Demolition and recycling contractors need to pick, sort and load concrete, timber and scrap with the excavators they already run. They need a hydraulic two-shell sorting grapple that hangs on a quick coupler and turns endlessly. Operators use it at every angle, including with the rotation axis level and a full load in the shells.

It works outdoors in rain, mud and concrete dust. The load must not drop if a grip hose bursts. Worn gripping edges must be renewed on site without welding. The carrier supplies oil only, no electricity.

The maker is a steel fabricator with a machine shop. No dies, moulds or casting patterns will be made for this product.

| Target or limit | Value |
|---|---|
| Volume | 150 a year |
| Carrier | 18 to 25 t excavator |
| Coupler | symmetric S80: 80 mm pins at 670 mm centres, 590 mm clear between their supports |
| Grip circuit | 350 bar, 80 to 90 l/min |
| Rotation circuit | 200 to 250 bar, 60 to 80 l/min |
| Payload, cradled | 4,600 kg, with shock of twice the static load |
| Closing force at the edges | at least 46 kN at any opening |
| Opening between the edges | at least 1.65 m |
| Closing time from fully open | at most 3 s at 80 l/min |
| Rotation | endless, at least 15 rpm at 60 l/min |
| Turning load | payload 100 mm off the axis, axis level |
| Gripping width | 0.9 to 1.15 m |
| Height closed, coupler parts included | at most 2.2 m |
| Mass, coupler parts included | at most 2,200 kg |
| Fines | lumps up to 40 mm fall out |

## Design

**What the loads ask**

The payload weighs 45 kN. The hardest case is the axis level, because the load then hangs on a long lever. I put its centre 550 mm below the shell pivots. The slewing bearing's middle will lie 335 mm above them, so it sees 45 × 0.885 = 40 kN m, plus about 6 for body and shells. Shock doubles that to 92 kN m.

Turning the payload 100 mm off the axis takes 45 × 0.1 = 4.5 kN m. The grip needs 46 kN at the edges, and that sizes the cylinder.

**One cylinder lying between the shells**

Two cylinders, one per shell, would need four moving oil lines, and the shell with less resistance would close first. They would need tie links anyway. I use one cylinder that floats between the two shells' upper pins, and two 679 mm links that make the shells turn together.

The cylinder could also stand upright. It is 705 mm long over its eyes when drawn in, and the body has 397 mm between belly plate and top plate. Standing it up would add at least 308 mm and bring the height to 2.25 m, over the limit. Lying down it adds nothing.

The pivots stand 716 mm apart and the edges swing on 860 mm. A swing of 66 degrees opens them to 1,854 mm. The cylinder's pins go from 581 to 851 mm apart, so 270 mm of the 278 mm stroke is used and about 4 mm stays spare at each end. Steel stops and meeting blades end the motion, not the piston.

For the bore, the closed position is the weakest. The cylinder's levers about the two pivots are 95 and 117 mm, and the edges lie 782 mm below the pivots.

- 110 mm at 350 bar pushes 333 kN. That gives 333 × 0.212 / 2 / 0.782 = 45 kN before friction, just short.
- 150 mm closes in 3.6 s at 80 l/min, too slow.
- 130 mm pushes 465 kN. That gives 63 kN closed and 72 kN fully open, in 2.7 s.

I take 130 mm with an 80 mm rod. The barrel is 160 mm outside; its bore sees 35 × (80² + 65²) / (80² − 65²) = 171 MPa, under half the 355 MPa at which S355 yields; fatigue at its ports and base weld still has to be calculated. Two counterbalance cartridges sit in a block bolted to the barrel, and a steel pipe serves the rod end. A burst hose therefore leaves the oil locked in.

**Pivots and pins**

At full opening the two links together carry about 159 kN and each shell pushes its pivots outward with about 687 kN, or 343 kN a side. A pin held at one end only would bend with 343 × 0.0525 = 18 kN m, or 850 MPa, so each 60 mm pivot pin sits in a fork: a drive ear inside the body wall and a support ear outside it. Bending is then about 310 MPa on the full section, against about 650 MPa yield for quenched and tempered 42CrMo4. That leaves out the grease way across the pin's middle and the shocked payload on one shell, so peak load and fatigue have yet to be worked out. Bosses 70 mm long carry hardened bushes and dust seals. Hardened shims take up the 5 mm left at each face, because a welded fork never comes out exact.

The cylinder pins are worse off. Half the push, 232 kN, acts 41 mm from the middle of its ear: 9.5 kN m, or 450 MPa. They are 42CrMo4 too, induction-hardened and ground. The ears beside the cylinder are 40 mm thick, welded to the shell's cross tube, skin and back plate.

**Shells that wear and let dirt out**

Cheeks and middle rib are 25 mm wear steel of 450 HB; the skins are 12 mm of the same, recessed 11 mm so that the rib and cheeks rub first. Slots 55 mm wide let fines out. They are cut flat before the skin is rolled. The blades are 1,015 mm long, each held by nine M20 bolts, with a bevel on both long edges, so a worn blade is turned round and later replaced with a key and a spanner. Wear steel is welded warm.

**Body and head**

The body is a welded box: two 40 mm side walls, a 25 mm top plate, a 15 mm wear-steel belly and two stop beams. Rubber blocks are squeezed 5 mm before steel meets steel at full opening. Bores, ring seats and mounting faces are finished after welding, which draws the plates. Everything I don't buy is made from plate, bar and tube, so no dies are needed.

I buy a four-point ball slewing ring, 704 mm across, with 83 inner teeth of module 6. Outer teeth would run in the dust and push the pinions outside the ring. Each race has 28 M16 screws. The shocked 92 kN m loads the worst one with 4 × 92 / (28 × 0.562) = 23 kN, against roughly 94 kN of preload.

One 315 cm³ orbital motor gives 950 N m at 200 bar. Through 16 teeth to 83, with mesh and starting losses, that is 3.8 kN m: too little. A single motor of twice the size would put 40 kN on one mesh. Two motors put 20 kN on each of two and give 7.5 kN m. With 30 l/min each they turn at about 90 rpm and the grapple at 17.

Grip oil crosses the endless joint through a two-passage swivel on the centre line. The motors stay on the head, so their oil needs no swivel.

**Coupler side**

The coupler pins sit in an adapter with its own plate, bolted to the head by 14 M24 bolts and located by two dowels. Welding it on would close the head's top, where motors and swivel go in. With shock the mounting face sees about 130 kN m and the worst corner bolt about 55 kN, against about 208 kN of preload. A hose bar and a brace tie the cheeks together.

**Hoses**

Four hoses loop from the adapter to two blocks under bent steel guards. Inside the head the grip pair runs to the swivel; the rotation pair passes relief cartridges set to 210 bar and feeds the first motor, with two pipes on to the second. Below the top plate each cylinder hose is clipped beside a hand hole and ends in one free loop that rolls as the shells move. These hoses bend to 100 mm at least.

**Order of assembly and service**

Weldments are machined and painted, then bushes go in. The swivel spindle is screwed to the body, and its hoses are fitted and clipped. Cylinder and links are pinned to one shell and slid into the body 8 mm low, to pass under the stop beam. The second shell follows; its pin enters through a 63 mm hole in the side wall that lines up at full opening. Then come the pivot pins, each through the shims at both faces of its boss.

The ring is screwed to the head, and the head is lowered over the spindle. The inner race's screws go in one by one through a key hole as the head turns. Swivel housing, motors, blocks, adapter and outer hoses finish it. Pins, ring teeth and ball track have grease nipples.

**Check against the brief**

| Target | Verdict |
|---|---|
| Payload 4,600 kg with shock | to be tested: level, the shells need 90 kN × 0.55 m = 50 kN m and the cylinder gives at least 94, but the ring's ball track and the welds still need their own sums and then a load test |
| Closing force 46 kN | met: 63 kN at the weakest point, about 60 after friction |
| Opening 1.65 m | met: 1.85 m |
| Closing 3 s | met: 2.7 s |
| Rotation 15 rpm, endless | met: 17 rpm |
| Turning load 4.5 kN m | met for turning: 7.5 kN m; missed for holding still |
| Width 0.9 to 1.15 m | met: 1.015 m |
| Height 2.2 m | met: 1.94 m |
| Mass 2,200 kg | estimated 1,955 kg; to be weighed |
| Fines 40 mm | met: 55 mm slots |
| S80 coupler | met: 79.8 mm pins, 670 and 590 mm |
| Oil circuits | no part needs electricity; to be tested: opening at 90 l/min sends 145 l/min back through a counterbalance valve rated for 150, but also through a DN16 coupling, where the back pressure must be measured; the relief valves are rated for 95 l/min and set to 210 bar |
| Hose burst | cartridges on the barrel; to be tested |
| Edges renewed on site | met: bolted blades |
| 150 a year, no dies | no dies: met, with only plate, bar and tube to work; 150 a year isn't shown until the shop's hours per grapple are added up |
| Carrier 18 to 25 t | not shown: grapple and payload weigh 1,955 + 4,600 = 6,555 kg, plus the quick coupler; each carrier's lift chart must be checked at its reach |
| Rain, mud, dust | to be tested: pivots, ring and rod have seals, but the link and cylinder eyes rely on grease and need seals if they wear fast |

Some weak spots remain. A flat block that is only pinched holds by friction: at 0.2, 2 × 0.2 × 60 = 24 kN, or 2.4 t, about half the payload. Holding the shocked 90 kN that way would take 225 kN at the edges, so pinched blocks get a limit of their own, 24 / 2 = 12 kN or 1.2 t, and oily steel, at 0.1, half of that, 0.6 t. Both stand beside the 4,600 kg on a load plate outside each adapter cheek, engraved and held by two M8 screws, so that it can be changed; the model has the plate but not yet its engraving. Both limits still have to be proved with wet concrete and oily steel, and lowered if they don't hold; heavier blocks must be cradled. Holding an off-centre load still is missed: rotation has no brake and only trapped oil holds it, so the load can creep, and the relief valves let it yield when struck. A burst rotation hose could even let it swing round, so each motor needs a spring-applied, oil-released brake that slips before the teeth suffer; its torque and its room in the head have to be worked out. The cylinder pins and the notch in the long inner ears are highly stressed and need strain gauges on the first unit, then thicker pins or ears wherever the steel wouldn't endure what they show. A lump gripped at one end or in the middle of the blades loads one pivot or the ribs more than an even grip does, so the load test must include both. I estimate that adapter and head ring near 50 Hz on stiff pins. Long shaking there would tire the plate beside its bolts, and how much of it the boom passes on is still to be measured. The whole grapple hangs from that plate, so the first unit also needs strain gauges there while it works, and a thicker, heavier plate if they read too high. The free hose loops need a full-swing clearance test.

The model that follows doesn't yet have the rotation brakes. I won't release the grapple for work until they are in, the gauges have cleared the cylinder pins, the inner ears and the plate at the bolts, the open sums are done, and the tests named above are passed.

design.py (build123d, millimetres) builds the pieces and their assembly, and ends with product, the parts list, where each made piece names the folder of its shop programs. Its other words: bodies: what moves as one, the first standing still; joins: how the copies of a body hold; joints: a tree, each at 0 in the pose drawn; stops: copies that meet at the end of a range; loops: pins that close a linkage; couples: gears, screws, belts and cables; cables: drawn only; order: each copy with the way it comes from, and how far; show: about six seconds of the product at work; stands: false if it is held, hung or bolted down; mounted: what a wall, door or bench holds; bends: pressed aside as the other moves; part_of: the larger machine; carries: the load of its use; yearly: how many are made in a year; spec: the ratings, loads, sizes and flows of such a product; drives: what moves each axis; tools: tool points with their payload. Part 1 of 4:

FILE: design.py
"""Two-shell hydraulic sorting grapple for excavators of 18 to 25 t, on a two-pin adapter."""

import math
from dataclasses import dataclass
from functools import cache
from itertools import accumulate, pairwise

from build123d import *
from build123d.topology.shape_core import SkipClean


# Head and body are measured with z up the rotation axis and z = 0 at the shells' pivots.
# A shell is measured from its pivot with its blade upright: x outward, y up, z along the pivot.
# Corners are (x, y) or (x, y, radius); circles that an outline wraps are (x, y, radius), hollow ones negative.

# ---- Axes and pose
TURN = 19  # the body against the head
OPEN = 27.5  # the shells, from closed
SWING = 66
CLOSED = 67  # a closed blade leans so far from upright
PIVOT = 358
BASE_ARM, BASE_ANGLE = 139, 108.5  # the cylinder's base pin
LINK_ARM, ROD_ANGLE, LINK_ANGLE = 122, 142.5, -74.5  # the rod pin, and the links' pin on the base shell

# ---- Threads: major diameter, pitch, tap drill
M8, M10, M12, M16, M20, M24 = (8, 1.25, 6.8), (10, 1.5, 8.5), (12, 1.75, 10.2), (16, 2, 14), (20, 2.5, 17.5), (24, 3, 21)
M10_FINE, M22_FINE, M27_FINE, M30_FINE = (10, 1, 9), (22, 1.5, 20.5), (27, 2, 25), (30, 2, 28)
G12, G34 = (20.96, 1.814, 19.1), (26.44, 1.814, 24.5)  # ISO 228 G1/2 and G3/4
LEAD_IN = 1
PLAY = 0.1  # greased pins and pilots
PRESS, BUSH_CLOSES = 0.09, 0.05  # a bush's oversize, and by how much its bore closes when it is pressed in
WELD_GAP, TUBE_GAP = 0.15, 0.8  # round a turned boss, and round seamless tube, which may be 1% over size

# ---- Shells
SHELL_HALF, CHEEK_T = 486, 25
TUBE_AT, TUBE_D, TUBE_WALL = (180, 10), 139.7, 25
TUBE_SEAT_R, TUBE_WRAP_R, RIB_RESTS, EAR_RESTS = TUBE_D / 2 + TUBE_GAP, 93, 10, 220
BACK_AT, BACK_R = (381, -122), 199
SKIN_T, SKIN_RECESS = 12, 11
SLOT_W, SLOT_PITCH, SLOTS = 55, 100, 4
SLOT_FROM, SLOT_TO = 60, 243  # the straight row, from the blade seat
SLOT_ANGLES = (16, 56)  # the centres of the curved row's ends
CHEEK_HOOK = [(266, -103, 20), (294, -234, -113), (511, -468, 45)]
CHEEK_TIP = -552
CHEEK_HOLES = [(271, -76, 53), (356, -100, 26), (435, -190, 26), (462, -310, 26), (487, -428, 26)]
RIB_INSIDE = [(205, -50, 0), (375, -150, -120), (535, -290, 40), (560, -425, 40)]
RIB_TIP, RIB_RISE, RIB_NOSE_R, RIB_NOSE_ANGLE = -468, 197, 60, 70
BLADE_L, BLADE_W, BLADE_T, BLADE_Y = 1015, 210, 25, -530
BEVEL_W, BEVEL_ANGLE = 26, 30  # of blades and seats
BLADE_BOLTS, BLADE_PITCH, BLADE_HOLE = 9, 100, 22
NUT_POCKET = (55, 14)
SEAT_TOP, SEAT_END, SEAT_T = -400, -602, 25
SEAT_SINK, BLADE_BOLT_HEAD, BLADE_BOLT_L = 45, 40, 60  # ISO 10642 M20
EAR_T, DRIVE_EAR_Z = 25, 235
INNER_EAR_T, INNER_EAR_Z, INNER_TIE = 40, 42, 270  # they take the cylinder's push, and join the back plate beyond its window
SUPPORT_EAR_T, SUPPORT_EAR_Z, SUPPORT_SHOULDER, SUPPORT_TAIL = 30, 340, (135, 42, 74), 80
PIVOT_EAR_R, BASE_EAR_R, LINK_EAR_R, INNER_EAR_R = 64, 57, 55, 55
EAR_TOP, EAR_KNEE, EAR_TAIL = (10, 260), (336, 113), 200
INNER_CROWN, BARREL_NOTCH = (-35, 140, 63), (-22, 36, -32)  # backs the base pin, and clears the barrel
BAR_X, BAR_Y, BAR_W, BAR_T = -7, 231, 50, 12
BACK_T, BACK_RECESS, BACK_BEND_R = 8, 6, 12
BACK_WINDOW = (165, 190, 220, 25)  # centre along the plate, length, width, corner
BACK_SLOT = (128, 100, 35)
COLLAR_D, COLLAR_T = 90, 12
CROSS_SCREW_Z, CROSS_SCREW_SEAT = 172, 36
PIVOT_COLLAR_L, PIVOT_SCREW_Z, PIVOT_SCREW_ANGLE = 45, 210, -33  # a cross screw keeps each pivot pin from turning and sliding

# ---- Pins, bushes and links
PIVOT_D, PIVOT_BUSH_D, PIVOT_BUSH_L, DUST_SEAL_W = 60, 75, 60, 5
PIN_HEAD_D, PIN_HEAD_T, PIN_CROWN = 84, 8, (60, 2)
PIN_HEAD_GAP = 2  # the head stands clear of its ear, so that the cross screw goes in however the fork has welded
LONG_PIN_CROSS_HOLE = 14.5  # ISO 273 coarse: its two screws stand in sleeves that are welded in apart
SHIM = (60.4, 100, 4.5)  # picked from 2 to 7 thick, to leave 0.5 at each face of the welded fork
PIN_D, EYE_BUSH_D, EYE_BUSH_L = 60, 75, 38
NIPPLE_POCKET, GREASE_WAY = (22, 14), 6
PIN_GALLERY = 8  # along a pin; its cross way lets a deburring tool reach the crossing
LINK_T, LINK_Z, LINK_EYE_R, LINK_WAIST, LINK_BLEND = 40, 194, 60, 32, 60
LINK_HANGER, HANGER_D = 75, 7  # holes that hold it on the mill and in the paint shop

# ---- Body
WALL_T, WALL_HALF = 40, 318
WALL_PIVOT_R, WALL_KNEE, WALL_NECK = 72, (380, 62, 42), (349, 217)
HAND_HOLE = [(85, 135, 25), (120, 230, 25)]
PIN_WAY_D = 63
BOSS_D, BOSS_Z, BOSS_L = 105, 265, 70
BELLY_TOP, BELLY_T, BELLY_HALF = -132, 15, 330
BELLY_KNEE, BELLY_LIP, BELLY_ANGLE, BELLY_BEND_R = 213, 89, 35, 45
TOP_Z, TOP_T = 265, 25
TOP_CORNER = [(374, 340, 25), (283, 365, 80)]
LUG_T, LUG_TOP, LUG_FOOT, LUG_HOLE = 20, 67, 12, (43, -10, 50)
LUG_NOSE = [(86, -35, 45), (86, 20, 45), (17, 67)]
BEAM_T, BEAM_LOW, BEAM_ARCH, BEAM_ARCH_HALF = 20, 200, 234, 165
BUFFER_D, BUFFER_T, BUFFER_Z = 50, 25, 200  # squeezed by 5 before the steel stops meet
STOP_PAD, STOP_PAD_Z = (32, 50, 20), 250  # behind the drive ears
COVER_T = 3
COVER_EDGE = [(0, 106, 60), (300, -4), (352, 60), (202, 249, 55), (109, 249), (100, 257)]
COVER_CLEAR_R = 68
COVER_WINDOW = [(0, 120, 60), (110, 82, 3), (160, 239, 3)]
PANEL_EDGE = [(0, 110, 60), (152, 54, 10), (210, 200, 20), (172, 247, 10)]  # behind the cover
COVER_SCREWS = [(side * x, y) for side in (1, -1) for x, y in ((179, 209), (132, 83))]

# ---- Slewing ring and drive, inside
RING_D, RACE_D, RACE_H, RING_H, RING_SEAT, BALL_D = 704, 612, 84, 94, 2, 25
RACE_GAP, RACE_PORTS = 2, (45, 135, 225, 315)  # four nipples grease the ball track
RING_SCREWS, OUTER_CIRCLE, INNER_CIRCLE = 28, 668, 562
INNER_POCKET, OUTER_POCKET, POCKET_D, RING_HOLE = 22, 18, 26, 17.5  # each screw clamps 4 d of its race; class 10.9, 300 N m
TOP_KEY_HOLE_D = 18  # the outer race's screws are checked through it as the body turns
MODULE, RING_TEETH, PINION_TEETH, SHIFT, BACKLASH = 6, 83, 16, 0.5, 0.4
TEETH_FROM, ROOT_FLARE = 12, 0.4
DRAINS, DRAIN_CIRCLE, DRAIN_D = 4, 450, 7  # in the top plate
MOTOR_ANGLES = (135, 225)
MOTOR_SPIGOT, MOTOR_CIRCLE, MOTOR_FLANGE, MOTOR_FLANGE_T, MOTOR_L = 125, 160, 140, 18, 218
MOTOR_PORT_X, MOTOR_PORTS = 70, (146, 192)
SHAFT_D, SHAFT_COLLAR_D, SHAFT_SHOULDER, SHAFT_END = 40, 50, 13, 95
KEY_W, KEY_H, KEY_L, KEY_SEAT, KEYWAY_TO = 12, 8, 70, 5, 23.3  # DIN 6885
PINION_FACE, PINION_L, PINION_HUB_D, PINION_POCKET = 72, 100, 70, (56, 17)
END_WASHER_D, END_WASHER_T = 54, 8

# ---- Head
FLANGE_T, FLANGE_HALF, FLANGE_CORNER, FLANGE_R, FLANGE_HOLE = 30, 365, 185, 80, 108
NECK_SEAL = (120, 12)  # with the key hole's plug it shuts the gear space against water and grit
KEY_HOLE_ANGLE = 22.5  # the inner race's screws go in through it one by one as the head turns
PLUG_L, PLUG_COLLAR = 16, (36, 4)  # DIN 908; the collar seats on the flange, and beside it the wall is welded from outside only
HEAD_HALF, HEAD_T, HEAD_BEND_R = 294, 12, 24
HEAD_WINDOW, HEAD_DRAIN = (62, 68, 155), (20, 14)  # half width, from and to above the flange; half width, height
GUSSET_T, GUSSET_FOOT, GUSSET_REACH, GUSSET_KNEE = 10, 79, 138, 206
MOUNT_Z, MOUNT_SLOPE, MOUNT_T, MOUNT_HALF, MOUNT_R = 627, 10, 25, 375, 40
MOUNT_NOTCH = [(138, 375, 35), (75, 312, 35)]
MOUNT_OPENING = 278
MOUNT_END, MOUNT_SIDE, MOUNT_INNER, MOUNT_HOLE = 335, 350, 160, 26  # M24 through both plates, class 10.9, 1000 N m; the side rows stand 15 further out, clear of the cheeks' welds
DOWEL_D, DOWEL_L, DOWEL_Y = 25, 45, 80  # two take the shear and the slewing torque
GREASE_Z, GREASE_SLOT, GREASE_PITCH, GREASE_PLATE = 86, (105, 34), 30, (130, 56, 15)
GREASE_INLETS = [(-255, -50), (-258, 0), (-255, 50)]
HATCH_Z, HATCH, HATCH_HOLE, HATCH_SCREWS = 79, (190, 130, 5), (120, 70), (160, 100)  # width and screws
SHELF_HALF, SHELF_H, SHELF_T, SHELF_BEND_R, SHELF_FRONT = 122, 70, 10, 20, 420
SHELF_NOSE = [(-18, 382), (-18, 366), (0, 366)]
GUARD_T, GUARD_BEND_R, GUARD_BACK, GUARD_FRONT = 6, 10, 298, 432
GUARD_FOOT, GUARD_TOP, GUARD_CHAMFER = 11, 178, 26
GUARD_SCREWS, GUARD_SCREW_Z = (320, 379), 30

# ---- Port and relief blocks
BLOCK, BLOCK_Y = (165, 100, 80), 300
BLOCK_PORT_X, BLOCK_INLET_Y, BLOCK_ROWS = 35, 72, (20, 46)
BLOCK_SCREWS = [(-68, 46), (68, 46)]
RELIEF_CHAMBER, RELIEF_LANDS = 56, [(19, 72)]  # stepped two-port cavity, M22 x 1.5: its chamber's depth; diameter H8 and depth of its land

# ---- Swivel
SWIVEL_D, SWIVEL_FOOT, SWIVEL_SHOULDER, SWIVEL_TOP = 90, 262, 412, 528
SWIVEL_FLANGE_D, SWIVEL_FLANGE_T, SWIVEL_NECK_D, SWIVEL_CIRCLE, SWIVEL_SCREWS = 140, 16, 100, 120, 6
SWIVEL_CHANNELS, CHANNEL_W, CHANNEL_D = (458, 494), 16, 72
SEAL_LEAD_D, SEAL_LEAD_L = 87, 4  # the seals ride up such a cone at the spindle's end and at each edge of its channels
SWIVEL_SEALS, SEAL_GROOVE_D, SEAL_GROOVE_W = (440, 476, 512), 101, 4.2
GALLERY_Y, GALLERY_D, PORT_WAY = 22, 20, 14
HOUSING_D, HOUSING_PLAY, HOUSING_AF, HOUSING_FLAT_TOP, HOUSING_PORT_R, HOUSING_PORTS = 148, 0.2, 140, 435, 71, (220, 265)
CAP_D, CAP_T, CAP_SCREW_X = 115, 10, 25
FORK_T, FORK_HALF, FORK_TIP, FORK_THROAT, FORK_BACK, FORK_PLAY = 10, 95, 35, -80, -125, 0.5
FORK_SCREWS = [(-20, -105), (60, -105)]

# ---- Cylinder, drawn in, along z from its base pin, inside
BORE, BARREL_D, ROD_D, STROKE, RETRACTED = 130, 160, 80, 278, 577  # the shells reach their steel stops 4 before the piston does
EYE_T, BASE_EYE_R, BASE_EYE_FOOT, ROD_EYE_R, ROD_EYE_FLAT, ROD_EYE_FOOT = 80, 70, 58, 58, 50, 48
BASE_EYE_BEVEL, ROD_BEVEL, ROD_LAND_D = 15, 16, 40  # grooves for the eyes' welds, which take the full pull on the stops; filled flush
BASE_NIPPLE, ROD_NIPPLE = 220, 20
BASE_Z, BARREL_Z, FLOOR_Z, BARREL_END = 58, 76, 85, 496
WELD_ROOT_D, BASE_BEVEL, BARREL_BEVEL = 132, 10, 4  # a groove through the whole wall, backed by the base's spigot
PISTON_NOSE_D, PISTON_Z, PISTON_END, PISTON_PLAY = 100, 106, 156, 1
PISTON_THREAD, PISTON_THREAD_END, PISTON_PILOT = (60, 2), 134, 62
PISTON_GROOVES = [(124, 112, 150), (110, 120, 142)]  # diameter, from, to
PISTON_RING_GROOVE = (67, 144, 148.2)
PISTON_LOCK_Z, GLAND_LOCK_Z = 96, 481
GLAND_NOSE_D, GLAND_LAND, GLAND_THREAD, GLAND_THREAD_Z, GLAND_END, GLAND_PLAY = 112, 447, (135, 2), 467, 511, 0.4
GLAND_RING_GROOVE, ROD_SEAL_GROOVE, ROD_SEAL_L = (124.4, 452, 456.6), (95, 471.5, 484), 12
WIPER_GROOVE, WIPER_MOUTH, WIPER_L = (90, 503, 509.3), 87, 10  # ISO 6195 A: the lip stands out of the gland
GUIDE_D, GUIDE_L, GUIDE_PRESS, GUIDE_PLAY, SPANNER_CIRCLE = 85, 30, 0.05, 0.05, 125  # the thin bush closes by all its oversize
VALVE, VALVE_Z, PAD_W, PAD_TOP, PAD_NOTCH = (120, 116, 50), 89, 110, 95, 56
VALVE_Y, VALVE_INLET, VALVE_OUTLET, VALVE_WAY = 20, 74, 15, 12
VALVE_CHAMBER, VALVE_LANDS = 51, [(23, 82), (21, 96)]  # stepped three-port cavity, M27 x 2: its pilot chamber's depth; diameter H8 and depth of each land
VALVE_SCREWS = [(x, y) for x in (14, 106) for y in (-42, 42)]
VALVE_BOSS_D, FACE_RING_POCKET = 34, (24, 1.9)
ROD_PORT_Z, PORT_BOSS_D, PORT_BOSS_SEAT, PIPE_D, PIPE_WALL = 438, 40, 77, 16, 2

# ---- Fittings: stud length, spanner size, nose diameter, reach, bore
FITTINGS = {G34: (16, 32, 28, 36, 15), G12: (14, 27, 22, 32, 12)}
BANJOS = {G34: (40, 42, 48), G12: (34, 28, 42)}  # eye diameter and height, reach of the nose
PIPE_SOCKET, TEE_REACH = 14, 60
HOSE_END, HOSE_BEND, HOSE_WIDE_BEND = 55, 100, 125  # nut and ferrule, which don't bend; the least radius of compact spiral hose
GRIP_HOSE, SLEW_HOSE, INNER_HOSE, MOTOR_HOSE, GREASE_LINE = 30, 26, 26, 20, 6
FOOT_BANJO_ANGLE, LOOP_X = 165, 30  # the cylinder's hoses leave the swivel toward the base shell, and their free loops turn back here
CLIP_X, CLIP_Y, CLIP_REACH = -60, 245, 35  # under the top plate, beside the hand holes; the screw stands so far inside the hose
CLIP_D, CLIP_W, CLIP_T, CLIP_HOLE = 34, 20, 2, 8.4  # DIN 3016, over its rubber

# ---- Adapter, along the mounting face and up from the mounting plate's underside
ADAPTER_INSIDE, ADAPTER_T, ADAPTER_NOTCH_Y = 295, 25, 335  # S80 symmetric quick coupler: 590 between the cheeks, welded pins of 80 at 670
CARRIER_PIN_D, CARRIER_CENTRES, CARRIER_PIN_X, CARRIER_PIN_UP = 80, 670, 262, 360
CARRIER_COLLAR_D, CARRIER_COLLAR_T = 105, 20
ADAPTER_NOSE_R, ADAPTER_BACK, ADAPTER_HOLE = 90, [(400, 150, 0), (370, 310, 40), (225, 400, 65)], (-82, 384, 45)
ADAPTER_STEP = [(-135, 440, 20), (-170, 395, -15), (-250, 440, -60)]
HOSE_BAR_X, HOSE_BAR_T, HOSE_BAR_TOP, COUPLING_Y, COUPLING_UP, COUPLING_NOSE = -270, 20, 215, 150, (115, 175), 30
BRACE_X, BRACE_T, BRACE_TOP = 280, 20, 150  # braces the plate's other end, beside its row of bolts and well under the coupler
SCALLOP_R = 30  # at the feet of bar and brace: clears the cheeks' welds and lets rain out
LOAD_PLATE, LOAD_PLATE_UP, LOAD_SCREWS = (160, 80, 3), 250, [(-65, 0), (65, 0)]  # outside each cheek; its engraved limits aren't drawn


# ---- Sizes that follow from those above
def polar(radius, angle, centre=(0, 0)):
    return (centre[0] + radius * math.cos(math.radians(angle)), centre[1] + radius * math.sin(math.radians(angle)))


def heading(a, b):
    return math.degrees(math.atan2(b[1] - a[1], b[0] - a[0]))


def circle_of(count, diameter, start=0):
    return [polar(diameter / 2, start + 360 * k / count) for k in range(count)]


def row_of(count, pitch):
    return [(k - (count - 1) / 2) * pitch for k in range(count)]


def on_base_shell(arm, angle, opening):
    x, y = polar(arm, angle - CLOSED + opening, (PIVOT, 0))
    return (-x, y)


def on_rod_shell(opening):
    return polar(LINK_ARM, ROD_ANGLE - CLOSED + opening, (PIVOT, 0))


def rod_opening(opening):
    """How far the links open the rod shell when the base shell has this opening."""
    pin = on_base_shell(LINK_ARM, LINK_ANGLE, opening)
    reach = math.dist((PIVOT, 0), pin)
    return heading((PIVOT, 0), pin) % 360 - math.degrees(math.acos((reach**2 + LINK_ARM**2 - LINK_L**2) / (2 * reach * LINK_ARM))) - ROD_ANGLE + CLOSED


def pin_span(opening):
    """The cylinder's length between its pins."""
    return math.dist(on_base_shell(BASE_ARM, BASE_ANGLE, opening), on_rod_shell(rod_opening(opening)))


def on_leg(along, up):
    """A point of a shell, along the skin's upper leg from the cross tube's centre."""
    return polar(up, LEG_ANGLE + 90, polar(along, LEG_ANGLE, TUBE_AT))


def on_back(along, under):
    """A point of a shell, along the drive ears' backs from their tops."""
    return polar(under, BACK_ANGLE - 90, polar(along, BACK_ANGLE, EAR_TOP))


BASE_PIN, ROD_PIN, LINK_PIN = polar(BASE_ARM, BASE_ANGLE), polar(LINK_ARM, ROD_ANGLE), polar(LINK_ARM, LINK_ANGLE)
LINK_L = round(math.dist(on_base_shell(LINK_ARM, LINK_ANGLE, 0), on_rod_shell(0)), 1)
BASE_PIN_AT, LINK_PIN_AT = on_base_shell(BASE_ARM, BASE_ANGLE, OPEN), on_base_shell(LINK_ARM, LINK_ANGLE, OPEN)
ROD_OPEN = rod_opening(OPEN)
ROD_PIN_AT = on_rod_shell(ROD_OPEN)
PIN_SPAN = pin_span(OPEN)
TRAVEL = [pin_span(SWING) - PIN_SPAN, pin_span(0) - PIN_SPAN]
ROD_OUT = PIN_SPAN - RETRACTED
PIN_WAY = on_rod_shell(SWING)

SHELL_X = BACK_AT[0] + BACK_R
SHELL_OUT = polar(math.hypot(*BACK_AT), heading((0, 0), BACK_AT) - CLOSED + OPEN)[0] + PIVOT + BACK_R
AXIS_HEIGHT = SHELL_OUT * math.cos(math.radians(TURN)) + SHELL_HALF * math.sin(math.radians(TURN))
LEG_ANGLE = heading(TUBE_AT, BACK_AT) + math.degrees(math.asin((BACK_R - TUBE_WRAP_R) / math.dist(TUBE_AT, BACK_AT)))
LEG_L = math.sqrt(math.dist(TUBE_AT, BACK_AT) ** 2 - (BACK_R - TUBE_WRAP_R) ** 2)
SKIN_UP = TUBE_WRAP_R - SKIN_RECESS
SKIN_R = BACK_R - SKIN_RECESS - SKIN_T
SKIN_W = SHELL_HALF - CHEEK_T - CHEEK_T / 2
TUBE_L = 2 * (SHELL_HALF - CHEEK_T)
BACK_ANGLE = heading(EAR_TOP, EAR_KNEE)
BACK_BEND = BACK_ANGLE - heading(EAR_KNEE, on_leg(EAR_TAIL, SKIN_UP))
SLEEVE_Z = INNER_EAR_Z + INNER_EAR_T
SLEEVE_L = LINK_Z - 1 - SLEEVE_Z
LONG_PIN_HALF = DRIVE_EAR_Z + EAR_T + COLLAR_T
PIVOT_HEAD_Z = SUPPORT_EAR_Z + SUPPORT_EAR_T + PIN_HEAD_GAP
PIVOT_PIN_L = PIVOT_HEAD_Z - DRIVE_EAR_Z + PIVOT_COLLAR_L
BAR_EDGE = (BAR_X - BAR_T, BAR_Y - BAR_W / 2)
BEAM_X = PIVOT + polar(math.hypot(*BAR_EDGE), heading((0, 0), BAR_EDGE) - CLOSED + SWING)[0] - STOP_PAD[2] - BEAM_T
BLADE_PLACES = [(x, 0) for x in row_of(BLADE_BOLTS, BLADE_PITCH)]

RING_Z = TOP_Z + TOP_T - RING_SEAT
FLANGE_Z = RING_Z + RING_H - RING_SEAT
DECK = FLANGE_Z + FLANGE_T
RING_ROOT_R = MODULE * (RING_TEETH / 2 + SHIFT + 1.25)
PINION_D = MODULE * (PINION_TEETH + 2 + 2 * SHIFT)
RATIO = RING_TEETH / PINION_TEETH
MOTOR_R = MODULE * (RING_TEETH - PINION_TEETH) / 2
MOTORS = [polar(MOTOR_R, angle) for angle in MOTOR_ANGLES]
MOTOR_SCREWS = [polar(MOTOR_CIRCLE / 2, turn, motor) for motor in MOTORS for turn in (0, 90, 180, 270)]
DRAIN_PLACES = circle_of(DRAINS, DRAIN_CIRCLE)
CLIP_PLACES = [(CLIP_X, side * (CLIP_Y - CLIP_REACH)) for side in (1, -1)]
OUTER_PLACES, INNER_PLACES = circle_of(RING_SCREWS, OUTER_CIRCLE), circle_of(RING_SCREWS, INNER_CIRCLE)
MOUNT_PLACES = [
    *((end * MOUNT_END, y) for end in (-1, 1) for y in row_of(3, MOUNT_INNER)),
    *((end * x, side * MOUNT_SIDE) for end in (-1, 1) for x in (MOUNT_INNER, MOUNT_END) for side in (-1, 1)),
]
DOWEL_PLACES = [(end * MOUNT_END, end * DOWEL_Y) for end in (-1, 1)]
KEY_HOLE = polar(INNER_CIRCLE / 2, KEY_HOLE_ANGLE)
HATCH_PLACES = [(x * HATCH_SCREWS[0] / 2, y * HATCH_SCREWS[1] / 2) for x in (-1, 1) for y in (-1, 1)]
SLOPE = math.tan(math.radians(MOUNT_SLOPE))
ADAPTER_DECK = 2 * MOUNT_T
CARRIER_PINS = (CARRIER_PIN_X, CARRIER_PIN_X - CARRIER_CENTRES)
CARRIER_PIN_HALF = ADAPTER_INSIDE + ADAPTER_T + CARRIER_COLLAR_T

GLAND_Z = PISTON_END + STROKE
ROD_END = RETRACTED - ROD_EYE_FLAT
BASE_PORT_Z, VALVE_BOSS_L = VALVE_Z + VALVE_OUTLET, PAD_TOP - PORT_BOSS_SEAT
PIPE_AT = (PAD_TOP + VALVE[2] / 2, VALVE_Y)
ROD_PORT_ANGLE = heading((0, 0), PIPE_AT)
PORT_BOSS_L = round(math.hypot(*PIPE_AT) - BANJOS[G12][1] / 2 - PORT_BOSS_SEAT, 2)
PIPE_Z = VALVE_Z + VALVE[0] + FITTINGS[G12][3] - PIPE_SOCKET
PIPE_L = ROD_PORT_Z - BANJOS[G12][2] + PIPE_SOCKET - PIPE_Z
MOTOR_PIPE_L = round(math.dist(*MOTORS) - 2 * (BANJOS[G12][2] - PIPE_SOCKET), 2)

UP, DOWN = (0, 0, 1), (0, 0, -1)
STANDING = (Align.CENTER, Align.CENTER, Align.MIN)


# ---- Sketches and features that many pieces share
def wrapped(*circles):
    """The face inside a band that runs anticlockwise round these circles; radius 0 is a corner."""
    circles = [(*c, 0)[:3] for c in circles]
    runs = []
    for a, b in zip(circles, circles[1:] + circles[:1]):
        out = heading(a, b) - 90 - math.degrees(math.asin(round((b[2] - a[2]) / math.dist(a[:2], b[:2]), 12)))
        runs.append((polar(a[2], out, a), polar(b[2], out, b), out))
    edges = []
    for (start, end, out), (onward, _, next_out), c in zip(runs, runs[1:] + runs[:1], circles[1:] + circles[:1]):
        if math.dist(start, end) > 0.001:
            edges.append(Edge.make_line(start, end))
        if c[2]:
            sweep = (next_out - out) % 360 if c[2] > 0 else -((out - next_out) % 360)
            edges.append(Edge.make_three_point_arc(end, polar(c[2], out + sweep / 2, c), onward))
    return Face(Wire(edges))


def rounded(*corners):
    """The face of an anticlockwise polygon whose corners have radii."""
    circles = []
    for a, b, c in zip(corners[-1:] + corners, corners, corners[1:] + corners[:1]):
        turn = (heading(b, c) - heading(a, b) + 180) % 360 - 180
        radius = math.copysign((*b, 0)[2], turn)
        circles.append((*polar(radius / math.cos(math.radians(turn / 2)), heading(a, b) + turn / 2 + 90, b), radius))
    return wrapped(*circles)


def both_sides(corners):
    """Corners of the right half, followed by their mirror images."""
    return [*corners, *((-c[0], *c[1:]) for c in reversed(corners) if c[0])]


def four_quarters(corners):
    return both_sides([*((c[0], -c[1], *c[2:]) for c in reversed(corners)), *corners])


def turned(*profile):
    """The half section of a round piece, from (diameter, z) points."""
    return Face(Wire.make_polygon([(d / 2, 0, z) for d, z in profile]))


def ring_section(inside, outside, start, end):
    return turned((inside, start), (outside, start), (outside, end), (inside, end))


def bush_section(inside, outside, length, edge=LEAD_IN):
    """The half section of a ring with all four edges chamfered."""
    return turned((inside + 2 * edge, 0), (outside - 2 * edge, 0), (outside, edge), (outside, length - edge), (outside - 2 * edge, length), (inside + 2 * edge, length), (inside, length - edge), (inside, edge))


def tooth(teeth, root, tip, backlash, angle):
    """The two involute flanks of a tooth, each from root to tip."""
    pressure = math.radians(20)
    base = MODULE * teeth / 2 * math.cos(pressure)
    half = (math.pi / 2 + 2 * SHIFT * math.tan(pressure) - backlash / MODULE) / teeth + math.tan(pressure) - pressure
    rolls = [math.sqrt(max(r / base, 1) ** 2 - 1) for r in (root, tip)]
    rolls = [rolls[0] + (rolls[1] - rolls[0]) * k / 5 for k in range(6)]
    return [[polar(base * math.hypot(1, roll), angle + side * math.degrees(half - roll + math.atan(roll))) for roll in rolls] for side in (-1, 1)]


def gear(teeth, root, tip, backlash, flare=0):
    """The outline of a spur gear with a tooth on the x axis; flare widens each foot, as the hob leaves it."""
    edges, feet = [], []
    for k in range(teeth):
        flanks = tooth(teeth, root, tip, backlash, 360 * k / teeth)
        feet.append([polar(root, heading((0, 0), flank[0]) + math.degrees(side * flare / root)) for side, flank in zip((-1, 1), flanks)])
        edges += [Edge.make_spline([Vector(p) for p in flank]) for flank in flanks]
        edges += [Edge.make_line(foot, flank[0]) for foot, flank in zip(feet[-1], flanks) if math.dist(foot, flank[0]) > 0.01]
        edges.append(Edge.make_three_point_arc(flanks[0][-1], polar(tip, 360 * k / teeth), flanks[1][-1]))
    edges += [Edge.make_three_point_arc(feet[k - 1][1], polar(root, 360 * (k - 0.5) / teeth), feet[k][0]) for k in range(teeth)]
    return Face(Wire(edges))


@dataclass
class Holes:
    """A pattern of like holes. kind: drilled, flat (bottomed), reamed, bored (a fit, chamfered at both ends), piloted (at its mouth only) or tapped."""

    kind: str
    places: list
    d: float
    depth: float
    way: tuple = DOWN
    thread: tuple = ()
    thread_depth: float = 0
    sink: float = 0
    point: float = 0  # the drill's angle, where a passage ends in it
    lead: tuple = ()  # diameter and depth of a 30 degree lead-in for a seal


def point_height(d, angle):
    return d / 2 / math.tan(math.radians(angle / 2))


def gallery(places, d, depth, way=DOWN, point=140):
    return Holes("drilled", places, d, depth, way, point=point)


def at_height(places, z):
    return [(x, y, z) for x, y in places]


def tapped_through(places, thread, thickness, way=DOWN):
    return Holes("tapped", places, thread[2], thickness, way, thread, thickness)


def tapped_blind(places, thread, length, way=DOWN):
    """For a stud of that length: tapped two pitches deeper, and drilled two more."""
    return Holes("tapped", places, thread[2], round(length + 4 * thread[1]), way, thread, round(length + 2 * thread[1], 1))


def valve_cavity(place, way, thread, stud, chamber, lands):
    """Each land is narrower than the chamber before it, so that a seal passes clear of the cross holes and enters by a cone."""
    steps = [(thread[2], chamber), *lands]
    return [
        tapped_blind([place], thread, stud, way),
        Holes("flat", [place], *steps[0], way),
        *(Holes("reamed", [place], *land, way, lead=(d - 0.4, depth)) for (d, depth), land in zip(steps, lands)),
    ]


def drill(patterns):
    """Cuts the patterns out of the piece that is being built."""
    for holes in patterns:
        with Locations(*(Plane(place, z_dir=holes.way) for place in holes.places)):
            Cylinder(holes.d / 2, holes.depth, align=STANDING, mode=Mode.SUBTRACT)
            if holes.thread:
                Cylinder(holes.thread[0] / 2, holes.thread_depth, align=STANDING, mode=Mode.SUBTRACT)
            if holes.point:
                with Locations((0, 0, holes.depth)):
                    Cone(holes.d / 2, 0, point_height(holes.d, holes.point), align=STANDING, mode=Mode.SUBTRACT)
            if holes.sink:
                Cone(holes.sink / 2, holes.d / 2, (holes.sink - holes.d) / 2, align=STANDING, mode=Mode.SUBTRACT)
            if holes.lead:
                with Locations((0, 0, holes.lead[1])):
                    Cone(holes.lead[0] / 2, holes.d / 2, point_height(holes.lead[0] - holes.d, 60), align=STANDING, mode=Mode.SUBTRACT)
            if holes.kind in ("bored", "piloted"):
                Cone(holes.d / 2 + LEAD_IN, holes.d / 2, LEAD_IN, align=STANDING, mode=Mode.SUBTRACT)
            if holes.kind == "bored":
                with Locations((0, 0, holes.depth - LEAD_IN)):
                    Cone(holes.d / 2, holes.d / 2 + LEAD_IN, LEAD_IN, align=STANDING, mode=Mode.SUBTRACT)


def radial(angle, radius, z):
    """Place and way of a hole that points at the z axis."""
    return [(*polar(radius, angle), z)], (*polar(-1, angle), 0)


def flat_planes(thickness, lengths, bends):
    """The underside of each flat of a bent plate. A bend is (angle, inside radius, from y, to y) and folds up."""
    planes = [Plane.XY]
    for length, (angle, radius, *_) in zip(lengths, bends):
        planes.append(Plane(planes[-1].location * Pos(length, 0, radius + thickness) * Rot(0, -angle, 0) * Pos(0, 0, -radius - thickness)))
    return planes


def fold(thickness, flats, lengths, bends):
    """Adds the flats and the bends between them to the piece that is being built."""
    planes = flat_planes(thickness, lengths, bends)
    for plane, flat in zip(planes, flats):
        extrude(plane * flat, thickness, dir=plane.z_dir)
    for plane, length, (angle, radius, y0, y1) in zip(planes, lengths, bends):
        section = Face(Wire.make_polygon([(length, y0, 0), (length, y1, 0), (length, y1, thickness), (length, y0, thickness)]))
        revolve(plane * section, Axis(plane.from_local_coords((length, 0, radius + thickness)), -plane.y_dir), angle)


def strip(length, y0, y1):
    return rounded((0, y0), (length, y0), (length, y1), (0, y1))


def setback(angle, outside_radius):
    return outside_radius * math.tan(math.radians(angle / 2))


# ---- Shells
def cheek_sketch():
    with BuildSketch() as sketch:
        add(wrapped((*TUBE_AT, TUBE_WRAP_R), *CHEEK_HOOK, (SHELL_X - SEAT_T, CHEEK_TIP), (SHELL_X - SEAT_T, SEAT_TOP), (SHELL_X, SEAT_TOP), (*BACK_AT, BACK_R)))
        for x, y, d in CHEEK_HOLES:
            with Locations((x, y)):
                Circle(d / 2, mode=Mode.SUBTRACT)
    return sketch.sketch


def make_cheek():
    with BuildPart() as cheek:
        extrude(cheek_sketch(), CHEEK_T)
    return cheek.part


def tube_seat(angle):
    """The centre of a seat that lies on the cross tube at that angle, and has all its play opposite."""
    return polar(-TUBE_GAP, angle, TUBE_AT)


def rib_sketch():
    nose = (*polar(BACK_R - RIB_NOSE_R + 0.2, RIB_NOSE_ANGLE, BACK_AT), RIB_NOSE_R)
    with BuildSketch() as sketch:
        add(wrapped(TUBE_AT, *RIB_INSIDE, (SHELL_X - SEAT_T, RIB_TIP), (SHELL_X - SEAT_T, SEAT_TOP), (SHELL_X, SEAT_TOP), (*BACK_AT, BACK_R), nose, on_leg(RIB_RISE, SKIN_UP), on_leg(0, SKIN_UP)))
        with Locations(tube_seat(RIB_RESTS)):
            Circle(TUBE_SEAT_R, mode=Mode.SUBTRACT)
    return sketch.sketch


def make_rib():
    with BuildPart() as rib:
        extrude(rib_sketch(), CHEEK_T)
    return rib.part


def skin_folds():
    lengths = [BACK_AT[1] - SEAT_TOP, LEG_L]
    with BuildSketch() as lower:
        add(strip(lengths[0], -SKIN_W / 2, SKIN_W / 2))
        with Locations(((SLOT_FROM + SLOT_TO) / 2, 0)), GridLocations(0, SLOT_PITCH, 1, SLOTS):
            SlotOverall(SLOT_TO - SLOT_FROM, SLOT_W, mode=Mode.SUBTRACT)
    return SKIN_T, [lower.sketch, strip(LEG_L, -SKIN_W / 2, SKIN_W / 2)], lengths, [(90 + LEG_ANGLE, SKIN_R, -SKIN_W / 2, SKIN_W / 2)]


def rolled_slot():
    """The room of a slot that is cut flat and then rolled about the y axis, from below it."""
    radii, spread = (SKIN_R - 10, SKIN_R + SKIN_T + 5), math.tan(SLOT_W / 2 / (SKIN_R + SKIN_T / 2))
    with BuildPart() as slot:
        with BuildSketch(Plane.YZ):
            with Locations((0, -sum(radii) / 2)):
                Rectangle(SLOT_W, radii[1] - radii[0])
        revolve(axis=Axis((0, 0, 0), (0, -1, 0)), revolution_arc=SLOT_ANGLES[1] - SLOT_ANGLES[0])
        for turn, side in ((0, -1), (SLOT_ANGLES[1] - SLOT_ANGLES[0], 1)):
            ends = []
            for r in radii:
                rim = Edge.make_spline([Vector(side * x * r * spread, y * SLOT_W / 2, -r) for x, y in (polar(1, a) for a in range(-90, 91, 10))])
                ends.append(Rot(0, -turn, 0) * Face(Wire([rim, Edge.make_line(rim @ 1, rim @ 0)])))
            loft(ends, ruled=True)
    return slot.part


def make_skin():
    slot, roll = rolled_slot(), Pos(BACK_AT[1] - SEAT_TOP, 0, SKIN_R + SKIN_T)
    with BuildPart() as skin:
        fold(*skin_folds())
        with Locations(*(roll * Pos(0, y) * Rot(0, -SLOT_ANGLES[0], 0) for y in row_of(SLOTS, SLOT_PITCH))):
            add(slot, mode=Mode.SUBTRACT)
    solid = skin.solid()
    with SkipClean():  # the webs between the slots are faces of their own
        for angle in SLOT_ANGLES:
            solid = Solid.fuse(*solid.split(Plane(roll * Rot(0, 90 - angle, 0)), Keep.BOTH))
    return Part([solid])


def make_cross_tube():
    with BuildPart() as tube:
        with BuildSketch():
            Circle(TUBE_D / 2)
            Circle(TUBE_D / 2 - TUBE_WALL, mode=Mode.SUBTRACT)
        extrude(amount=TUBE_L / 2, both=True)
    return tube.part


def ear_sketch(before, tail, after):
    """An ear that wraps the cross tube for three quarters of a turn, and whose tail lies on the skin."""
    with BuildSketch() as sketch:
        add(wrapped(*before, (*TUBE_AT, TUBE_WRAP_R), on_leg(TUBE_WRAP_R, 0), TUBE_AT, on_leg(0, SKIN_UP), on_leg(tail, SKIN_UP), *after))
        with Locations(tube_seat(EAR_RESTS)):
            Circle(TUBE_SEAT_R, mode=Mode.SUBTRACT)
    return sketch.sketch


EAR_BACK = [EAR_KNEE, EAR_TOP, (BAR_X, BAR_Y + BAR_W / 2), (BAR_X, BAR_Y - BAR_W / 2 - 2)]
BACK_UNDER = BACK_RECESS + BACK_T
BACK_KNEE = setback(BACK_BEND, BACK_UNDER + BACK_BEND_R)
BACK_FOOT_ANGLE = math.radians(LEG_ANGLE - BACK_ANGLE + BACK_BEND)
INNER_TAIL = EAR_TAIL - BACK_UNDER / math.sin(BACK_FOOT_ANGLE)
INNER_EAR_BACK = [(*on_back(math.dist(EAR_TOP, EAR_KNEE) - BACK_KNEE, BACK_UNDER + BACK_BEND_R), BACK_BEND_R), on_back(INNER_TIE, BACK_UNDER)]
LONG_DRIVE_EAR_HOLES = [Holes("bored", [(0, 0, EAR_T)], PIVOT_D, EAR_T), Holes("bored", at_height([BASE_PIN, LINK_PIN], EAR_T), PIN_D, EAR_T)]
SHORT_DRIVE_EAR_HOLES = [LONG_DRIVE_EAR_HOLES[0], Holes("bored", at_height([ROD_PIN], EAR_T), PIN_D, EAR_T)]
LONG_INNER_EAR_HOLES = [Holes("bored", at_height([BASE_PIN, LINK_PIN], INNER_EAR_T), PIN_D, INNER_EAR_T)]
SHORT_INNER_EAR_HOLES = [Holes("bored", at_height([ROD_PIN], INNER_EAR_T), PIN_D, INNER_EAR_T)]
SUPPORT_EAR_HOLES = [Holes("bored", [(0, 0, SUPPORT_EAR_T)], PIVOT_D, SUPPORT_EAR_T)]


def long_drive_ear_sketch():
    return ear_sketch([(*BASE_PIN, BASE_EAR_R), (0, 0, PIVOT_EAR_R), (*LINK_PIN, LINK_EAR_R)], EAR_TAIL, EAR_BACK)


def make_long_drive_ear():
    with BuildPart() as ear:
        extrude(long_drive_ear_sketch(), EAR_T)
        drill(LONG_DRIVE_EAR_HOLES)
    return ear.part


def short_drive_ear_sketch():
    return ear_sketch([(*ROD_PIN, PIVOT_EAR_R), (0, 0, PIVOT_EAR_R)], EAR_TAIL, EAR_BACK)


def make_short_drive_ear():
    with BuildPart() as ear:
        extrude(short_drive_ear_sketch(), EAR_T)
        drill(SHORT_DRIVE_EAR_HOLES)
    return ear.part


def long_inner_ear_sketch():
    return ear_sketch([INNER_CROWN, (*BASE_PIN, INNER_EAR_R), BARREL_NOTCH, (*LINK_PIN, LINK_EAR_R)], INNER_TAIL, INNER_EAR_BACK)


def make_long_inner_ear():
    with BuildPart() as ear:
        extrude(long_inner_ear_sketch(), INNER_EAR_T)
        drill(LONG_INNER_EAR_HOLES)
    return ear.part


def short_inner_ear_sketch():
    return ear_sketch([(*ROD_PIN, PIVOT_EAR_R)], INNER_TAIL, INNER_EAR_BACK)


def make_short_inner_ear():
    with BuildPart() as ear:
        extrude(short_inner_ear_sketch(), INNER_EAR_T)
        drill(SHORT_INNER_EAR_HOLES)
    return ear.part


def support_ear_sketch():
    return ear_sketch([(0, 0, PIVOT_EAR_R)], SUPPORT_TAIL, [on_leg(SUPPORT_TAIL, TUBE_WRAP_R - 2), SUPPORT_SHOULDER])


def make_support_ear():
    with BuildPart() as ear:
        extrude(support_ear_sketch(), SUPPORT_EAR_T)
        drill(SUPPORT_EAR_HOLES)
    return ear.part


def back_plate_folds():
    """It lies between the drive ears, follows their backs, and its foot stands on the skin."""
    lengths = [math.dist(EAR_TOP, EAR_KNEE) - BACK_KNEE, math.dist(EAR_KNEE, on_leg(EAR_TAIL, SKIN_UP)) - BACK_KNEE - BACK_UNDER / math.tan(BACK_FOOT_ANGLE)]
    with BuildSketch() as back:
        add(strip(lengths[0], -DRIVE_EAR_Z, DRIVE_EAR_Z))
        with Locations((BACK_WINDOW[0], 0)):
            RectangleRounded(*BACK_WINDOW[1:], mode=Mode.SUBTRACT)
        with Locations((BACK_SLOT[0], -CROSS_SCREW_Z), (BACK_SLOT[0], CROSS_SCREW_Z)):
            SlotOverall(*BACK_SLOT[1:], mode=Mode.SUBTRACT)
    return BACK_T, [back.sketch, strip(lengths[1], -DRIVE_EAR_Z, DRIVE_EAR_Z)], lengths, [(BACK_BEND, BACK_BEND_R, -DRIVE_EAR_Z, DRIVE_EAR_Z)]


def make_back_plate():
    with BuildPart() as plate:
        fold(*back_plate_folds())
    return plate.part


def make_stop_bar():
    with BuildPart() as bar:
        Box(BAR_T, BAR_W, 2 * (DRIVE_EAR_Z + EAR_T))
    return bar.part


# Collars and sleeves are bored in line with their ears, and bear on the pins with them
def make_pin_collar():
    with BuildPart() as collar:
        revolve(bush_section(PIN_D, COLLAR_D, COLLAR_T), Axis.Z)
    return collar.part


def cross_screw_holes(z):
    place, way = radial(0, COLLAR_D / 2, z)
    return [Holes("flat", place, 20, COLLAR_D / 2 - CROSS_SCREW_SEAT, way), Holes("drilled", place, 13, COLLAR_D / 2, way), tapped_through(place, M12, COLLAR_D, way)]


SLEEVE_HOLES, PIVOT_COLLAR_HOLES = cross_screw_holes(CROSS_SCREW_Z - SLEEVE_Z), cross_screw_holes(DRIVE_EAR_Z - PIVOT_SCREW_Z)


def make_pin_sleeve():
    with BuildPart() as sleeve:
        revolve(bush_section(PIN_D, COLLAR_D, SLEEVE_L), Axis.Z)
        drill(SLEEVE_HOLES)
    return sleeve.part


def make_pivot_collar():
    with BuildPart() as collar:
        revolve(bush_section(PIVOT_D, COLLAR_D, PIVOT_COLLAR_L), Axis.Z)
        drill(PIVOT_COLLAR_HOLES)
    return collar.part


def bevel(edge, thickness):
    """The section of a bevel along x on the upper face, at y = edge."""
    drop = BEVEL_W * math.tan(math.radians(BEVEL_ANGLE))
    return Plane.YZ * Face(Wire.make_polygon([(edge, thickness - drop), (edge, thickness), (edge - math.copysign(BEVEL_W, edge), thickness)]))


SEAT_HOLES = [Holes("drilled", at_height(BLADE_PLACES, SEAT_T), BLADE_HOLE, SEAT_T, sink=SEAT_SINK)]


def blade_seat_sketch():
    return rounded(*both_sides([(BLADE_L / 2, SEAT_END - BLADE_Y), (BLADE_L / 2, SEAT_TOP - BLADE_Y)]))


def make_blade_seat():
    with BuildPart() as seat:
        extrude(blade_seat_sketch(), SEAT_T)
        extrude(bevel(SEAT_END - BLADE_Y, SEAT_T), BLADE_L / 2, both=True, mode=Mode.SUBTRACT)
        drill(SEAT_HOLES)
    return seat.part


BLADE_HOLES = [Holes("drilled", at_height(BLADE_PLACES, BLADE_T), BLADE_HOLE, BLADE_T), Holes("flat", at_height(BLADE_PLACES, BLADE_T), *NUT_POCKET)]


def blade_sketch():
    return rounded(*four_quarters([(BLADE_L / 2, BLADE_W / 2)]))


def make_blade():
    with BuildPart() as blade:
        extrude(blade_sketch(), BLADE_T)
        for edge in (-BLADE_W / 2, BLADE_W / 2):  # reversible
            extrude(bevel(edge, BLADE_T), BLADE_L / 2, both=True, mode=Mode.SUBTRACT)
        drill(BLADE_HOLES)
    return blade.part


# ---- Pins, bushes and links
def greased_end(z, way, depth, diameter):
    """A sunk nipple in a pin's end, and the way from it out to the bush."""
    floor = z + way * NIPPLE_POCKET[1]
    return [
        Holes("flat", [(0, 0, z)], *NIPPLE_POCKET, (0, 0, way)),
        tapped_blind([(0, 0, floor)], M10_FINE, 6, (0, 0, way)),
        Holes("drilled", [(0, 0, floor)], PIN_GALLERY, depth - NIPPLE_POCKET[1] + PIN_GALLERY / 2, (0, 0, way)),
        Holes("drilled", [(0, diameter / 2, z + way * depth)], GREASE_WAY, diameter / 2, (0, -1, 0)),
    ]


PIVOT_PIN_PROFILE = [
    (PIN_CROWN[0] - 2 * PIN_CROWN[1], -PIN_HEAD_T), (PIN_CROWN[0], PIN_CROWN[1] - PIN_HEAD_T), (PIN_HEAD_D - 6, PIN_CROWN[1] - PIN_HEAD_T), (PIN_HEAD_D, PIN_CROWN[1] + 3 - PIN_HEAD_T),
    (PIN_HEAD_D, 0), (PIVOT_D - PLAY, 0), (PIVOT_D - PLAY, PIVOT_PIN_L - 5), (PIVOT_D - 4, PIVOT_PIN_L),
]
PIVOT_PIN_HOLES = [
    *greased_end(-PIN_HEAD_T, 1, PIN_HEAD_T + PIVOT_HEAD_Z - BOSS_Z - BOSS_L / 2, PIVOT_D),
    Holes("drilled", [(PIVOT_D / 2, 0, PIVOT_HEAD_Z - PIVOT_SCREW_Z)], 13, PIVOT_D, (-1, 0, 0)),
]


def solid_section(profile):
    return turned((0, profile[0][1]), *profile, (0, profile[-1][1]))


def groove(diameter, start, end, outside):
    """Cuts a groove of that diameter, which is open toward the diameter outside."""
    revolve(ring_section(min(diameter, outside), max(diameter, outside), start, end), Axis.Z, mode=Mode.SUBTRACT)


def make_pivot_pin():
    with BuildPart() as pin:
        revolve(solid_section(PIVOT_PIN_PROFILE), Axis.Z)
        drill(PIVOT_PIN_HOLES)
    return pin.part

# The three long pins are alike. The base pin carries no links, so its nipples only close its grease ways
LONG_PIN_PROFILE = [(PIN_D - 4, -LONG_PIN_HALF), (PIN_D - PLAY, 5 - LONG_PIN_HALF), (PIN_D - PLAY, LONG_PIN_HALF - 5), (PIN_D - 4, LONG_PIN_HALF)]
LONG_PIN_HOLES = [
    *(holes for end in (1, -1) for holes in greased_end(end * LONG_PIN_HALF, -end, LONG_PIN_HALF - LINK_Z - LINK_T / 2, PIN_D)),
    Holes("drilled", [(PIN_D / 2, 0, end * CROSS_SCREW_Z) for end in (1, -1)], LONG_PIN_CROSS_HOLE, PIN_D, (-1, 0, 0)),
]


def make_long_pin():
    with BuildPart() as pin:
        revolve(solid_section(LONG_PIN_PROFILE), Axis.Z)
        drill(LONG_PIN_HOLES)
    return pin.part


def grease_groove(bore, length):
    return (bore + 3, length / 2 - 3, length / 2 + 3)


def make_pivot_bush():
    with BuildPart() as bush:
        revolve(bush_section(PIVOT_D + BUSH_CLOSES, PIVOT_BUSH_D + PRESS, PIVOT_BUSH_L), Axis.Z)
        groove(*grease_groove(PIVOT_D, PIVOT_BUSH_L), PIVOT_D)
    return bush.part


def make_eye_bush():
    with BuildPart() as bush:
        revolve(bush_section(PIN_D + BUSH_CLOSES, EYE_BUSH_D + PRESS, EYE_BUSH_L), Axis.Z)
        groove(*grease_groove(PIN_D, EYE_BUSH_L), PIN_D)
    return bush.part


LINK_HOLES = [Holes("bored", at_height([(0, 0), (LINK_L, 0)], LINK_T), EYE_BUSH_D, LINK_T), Holes("drilled", at_height([(LINK_HANGER, 0), (LINK_L - LINK_HANGER, 0)], LINK_T), HANGER_D, LINK_T)]


def link_sketch():
    blend, side = math.sqrt((LINK_EYE_R + LINK_BLEND) ** 2 - (LINK_WAIST + LINK_BLEND) ** 2) + 5, LINK_WAIST + LINK_BLEND
    return wrapped((0, 0, LINK_EYE_R), (blend, -side, -LINK_BLEND), (LINK_L - blend, -side, -LINK_BLEND), (LINK_L, 0, LINK_EYE_R), (LINK_L - blend, side, -LINK_BLEND), (blend, side, -LINK_BLEND))


def make_link():
    with BuildPart() as link:
        extrude(link_sketch(), LINK_T)
        drill(LINK_HOLES)
    return link.part


# ---- Body
BELLY_SETBACK = setback(BELLY_ANGLE, BELLY_BEND_R + BELLY_T)
BELLY_EDGE = polar(BELLY_LIP, -BELLY_ANGLE, (BELLY_KNEE, BELLY_TOP))
SIDE_WALL_HOLES = [
    Holes("bored", at_height([(-PIVOT, 0), (PIVOT, 0)], WALL_T), BOSS_D + 2 * WELD_GAP, WALL_T),
    tapped_through(at_height(COVER_SCREWS, WALL_T), M16, WALL_T),
]


def side_wall_sketch():
    knee = (BELLY_KNEE - BELLY_SETBACK, BELLY_TOP - BELLY_BEND_R - BELLY_T, -BELLY_BEND_R - BELLY_T)
    with BuildSketch() as sketch:
        add(wrapped(*both_sides([knee, BELLY_EDGE, (PIVOT, 0, WALL_PIVOT_R), WALL_KNEE, WALL_NECK, (WALL_NECK[0], TOP_Z)])))
        add(rounded(*both_sides(HAND_HOLE)), mode=Mode.SUBTRACT)
        with Locations(PIN_WAY):
            Circle(PIN_WAY_D / 2, mode=Mode.SUBTRACT)
    return sketch.sketch


def make_side_wall():
    with BuildPart() as wall:
        extrude(side_wall_sketch(), WALL_T)
        drill(SIDE_WALL_HOLES)
    return wall.part


def make_pivot_boss():
    with BuildPart() as boss:
        revolve(bush_section(PIVOT_BUSH_D, BOSS_D, BOSS_L), Axis.Z)
    return boss.part


def belly_folds():
    lengths = [BELLY_LIP - BELLY_SETBACK, 2 * (BELLY_KNEE - BELLY_SETBACK), BELLY_LIP - BELLY_SETBACK]
    return BELLY_T, [strip(length, -BELLY_HALF, BELLY_HALF) for length in lengths], lengths, [(BELLY_ANGLE, BELLY_BEND_R, -BELLY_HALF, BELLY_HALF)] * 2


def make_belly_plate():
    with BuildPart() as belly:
        fold(*belly_folds())
    return belly.part


TOP_SEAT = (2 * RING_ROOT_R - 6, RACE_D + 2 * PLAY)
TOP_PLATE_HOLES = [
    Holes("piloted", [(0, 0, TOP_T)], SWIVEL_D, TOP_T),
    tapped_through(at_height(circle_of(SWIVEL_SCREWS, SWIVEL_CIRCLE), TOP_T), M10, TOP_T),
    tapped_through(at_height(CLIP_PLACES, TOP_T), M8, TOP_T),
    tapped_through(at_height(INNER_PLACES, TOP_T), M16, TOP_T),
    Holes("drilled", at_height(DRAIN_PLACES, TOP_T), DRAIN_D, TOP_T),
    Holes("drilled", [(OUTER_CIRCLE / 2, 0, TOP_T)], TOP_KEY_HOLE_D, TOP_T),
]


def top_plate_sketch():
    return rounded(*four_quarters(TOP_CORNER))


def make_top_plate():
    with BuildPart() as plate:
        extrude(top_plate_sketch(), TOP_T)
        revolve(ring_section(*TOP_SEAT, TOP_T - RING_SEAT, TOP_T), Axis.Z, mode=Mode.SUBTRACT)
        drill(TOP_PLATE_HOLES)
    return plate.part


STOP_BEAM_HOLES = [tapped_through([(side * BUFFER_Z, BAR_Y, BEAM_T) for side in (1, -1)], M10, BEAM_T)]


def stop_beam_sketch():
    half = WALL_HALF - WALL_T
    return rounded(*both_sides([(BEAM_ARCH_HALF - 10, BEAM_ARCH, 15), (BEAM_ARCH_HALF + 10, BEAM_LOW, 10), (half, BEAM_LOW), (half, TOP_Z)]))


def make_stop_beam():
    with BuildPart() as beam:
        extrude(stop_beam_sketch(), BEAM_T)
        drill(STOP_BEAM_HOLES)
    return beam.part


def make_stop_pad():
    with BuildPart() as pad:
        Box(*STOP_PAD, align=STANDING)
    return pad.part


def lashing_eye_sketch():
    with BuildSketch() as sketch:
        add(rounded((0, BELLY_TOP), (LUG_FOOT, BELLY_TOP), *LUG_NOSE, (0, LUG_TOP)))
        with Locations(LUG_HOLE[:2]):
            Circle(LUG_HOLE[2] / 2, mode=Mode.SUBTRACT)
    return sketch.sketch


def make_lashing_eye():
    with BuildPart() as eye:
        extrude(lashing_eye_sketch(), LUG_T)
    return eye.part


def body_cover_sketch():
    with BuildSketch() as sketch:
        add(rounded(*both_sides(COVER_EDGE)))
        add(rounded(*both_sides(COVER_WINDOW)), mode=Mode.SUBTRACT)
        with Locations((-PIVOT, 0), (PIVOT, 0)):
            Circle(COVER_CLEAR_R, mode=Mode.SUBTRACT)
        with Locations(PIN_WAY):
            Circle(PIN_WAY_D / 2, mode=Mode.SUBTRACT)
        with Locations(*COVER_SCREWS):
            Circle(17.5 / 2, mode=Mode.SUBTRACT)
    return sketch.sketch


def make_body_cover():
    with BuildPart() as cover:
        extrude(body_cover_sketch(), COVER_T)
    return cover.part


def body_panel_sketch():
    with BuildSketch() as sketch:
        add(rounded(*both_sides(PANEL_EDGE)))
        with Locations(*COVER_SCREWS):
            Circle(17.5 / 2, mode=Mode.SUBTRACT)
    return sketch.sketch


def make_body_panel():
    with BuildPart() as panel:
        extrude(body_panel_sketch(), COVER_T)
    return panel.part


# ---- Head
FLANGE_SEAT = (RACE_D - 2, RING_D + 2 * PLAY)
HEAD_FLANGE_HOLES = [  # all are cut from the ring's side, which the welded head leaves open
    Holes("bored", at_height(MOTORS, 0), MOTOR_SPIGOT, FLANGE_T, UP),
    Holes("piloted", [(0, 0, 0)], *NECK_SEAL, UP),
    tapped_through(at_height(OUTER_PLACES, 0), M16, FLANGE_T, UP),
    tapped_through(at_height(MOTOR_SCREWS, 0), M12, FLANGE_T, UP),
    tapped_through(at_height(FORK_SCREWS, 0), M10, FLANGE_T, UP),
    tapped_through(at_height(GREASE_INLETS, 0), M10_FINE, FLANGE_T, UP),
    tapped_through(at_height([KEY_HOLE], 0), M30_FINE, FLANGE_T, UP),
]


def head_flange_sketch():
    with BuildSketch() as sketch:
        add(rounded(*four_quarters([(FLANGE_HALF, FLANGE_CORNER, FLANGE_R), (FLANGE_CORNER, FLANGE_HALF, FLANGE_R)])))
        Circle(FLANGE_HOLE / 2, mode=Mode.SUBTRACT)
    return sketch.sketch


def make_head_flange():
    with BuildPart() as flange:
        extrude(head_flange_sketch(), FLANGE_T)
        revolve(ring_section(*FLANGE_SEAT, 0, RING_SEAT), Axis.Z, mode=Mode.SUBTRACT)
        drill(HEAD_FLANGE_HOLES)
    return flange.part


def head_wall_folds(rise):
    """Half of the eight-sided wall, from seam to seam. Its top edge follows the mounting plate, up (1) or down (-1)."""
    side = 2 * (setback(45, HEAD_HALF) - setback(45, HEAD_BEND_R + HEAD_T))
    lengths = [side / 2, side, side, side, side / 2]
    planes = flat_planes(HEAD_T, lengths, [(45, HEAD_BEND_R)] * 4)
    tops = [[MOUNT_Z - DECK + min(rise * SLOPE * plane.from_local_coords((x, 0, z)).X for z in (0, HEAD_T)) for x in (0, length)] for plane, length in zip(planes, lengths)]
    flats = []
    for k, (length, (start, end)) in enumerate(zip(lengths, tops)):
        with BuildSketch() as flat:
            add(rounded((0, 0), (length, 0), (length, end), (0, start)))
            if k in (0, 4):
                with Locations((length * (k == 4), (HEAD_WINDOW[1] + HEAD_WINDOW[2]) / 2)):
                    RectangleRounded(2 * HEAD_WINDOW[0], HEAD_WINDOW[2] - HEAD_WINDOW[1], 10, mode=Mode.SUBTRACT)
                with Locations((length * (k == 4), 0)):
                    RectangleRounded(2 * HEAD_DRAIN[0], 2 * HEAD_DRAIN[1], 8, mode=Mode.SUBTRACT)
            if k == 2:
                with Locations((length / 2, GREASE_Z if rise > 0 else HATCH_Z)):
                    RectangleRounded(*(GREASE_SLOT if rise > 0 else HATCH_HOLE), 12, mode=Mode.SUBTRACT)
        flats.append(flat.sketch)
    return HEAD_T, flats, lengths, [(45, HEAD_BEND_R, 0, min(a[1], b[0])) for a, b in zip(tops, tops[1:])]


def make_high_wall():
    with BuildPart() as wall:
        fold(*head_wall_folds(1))
    return wall.part
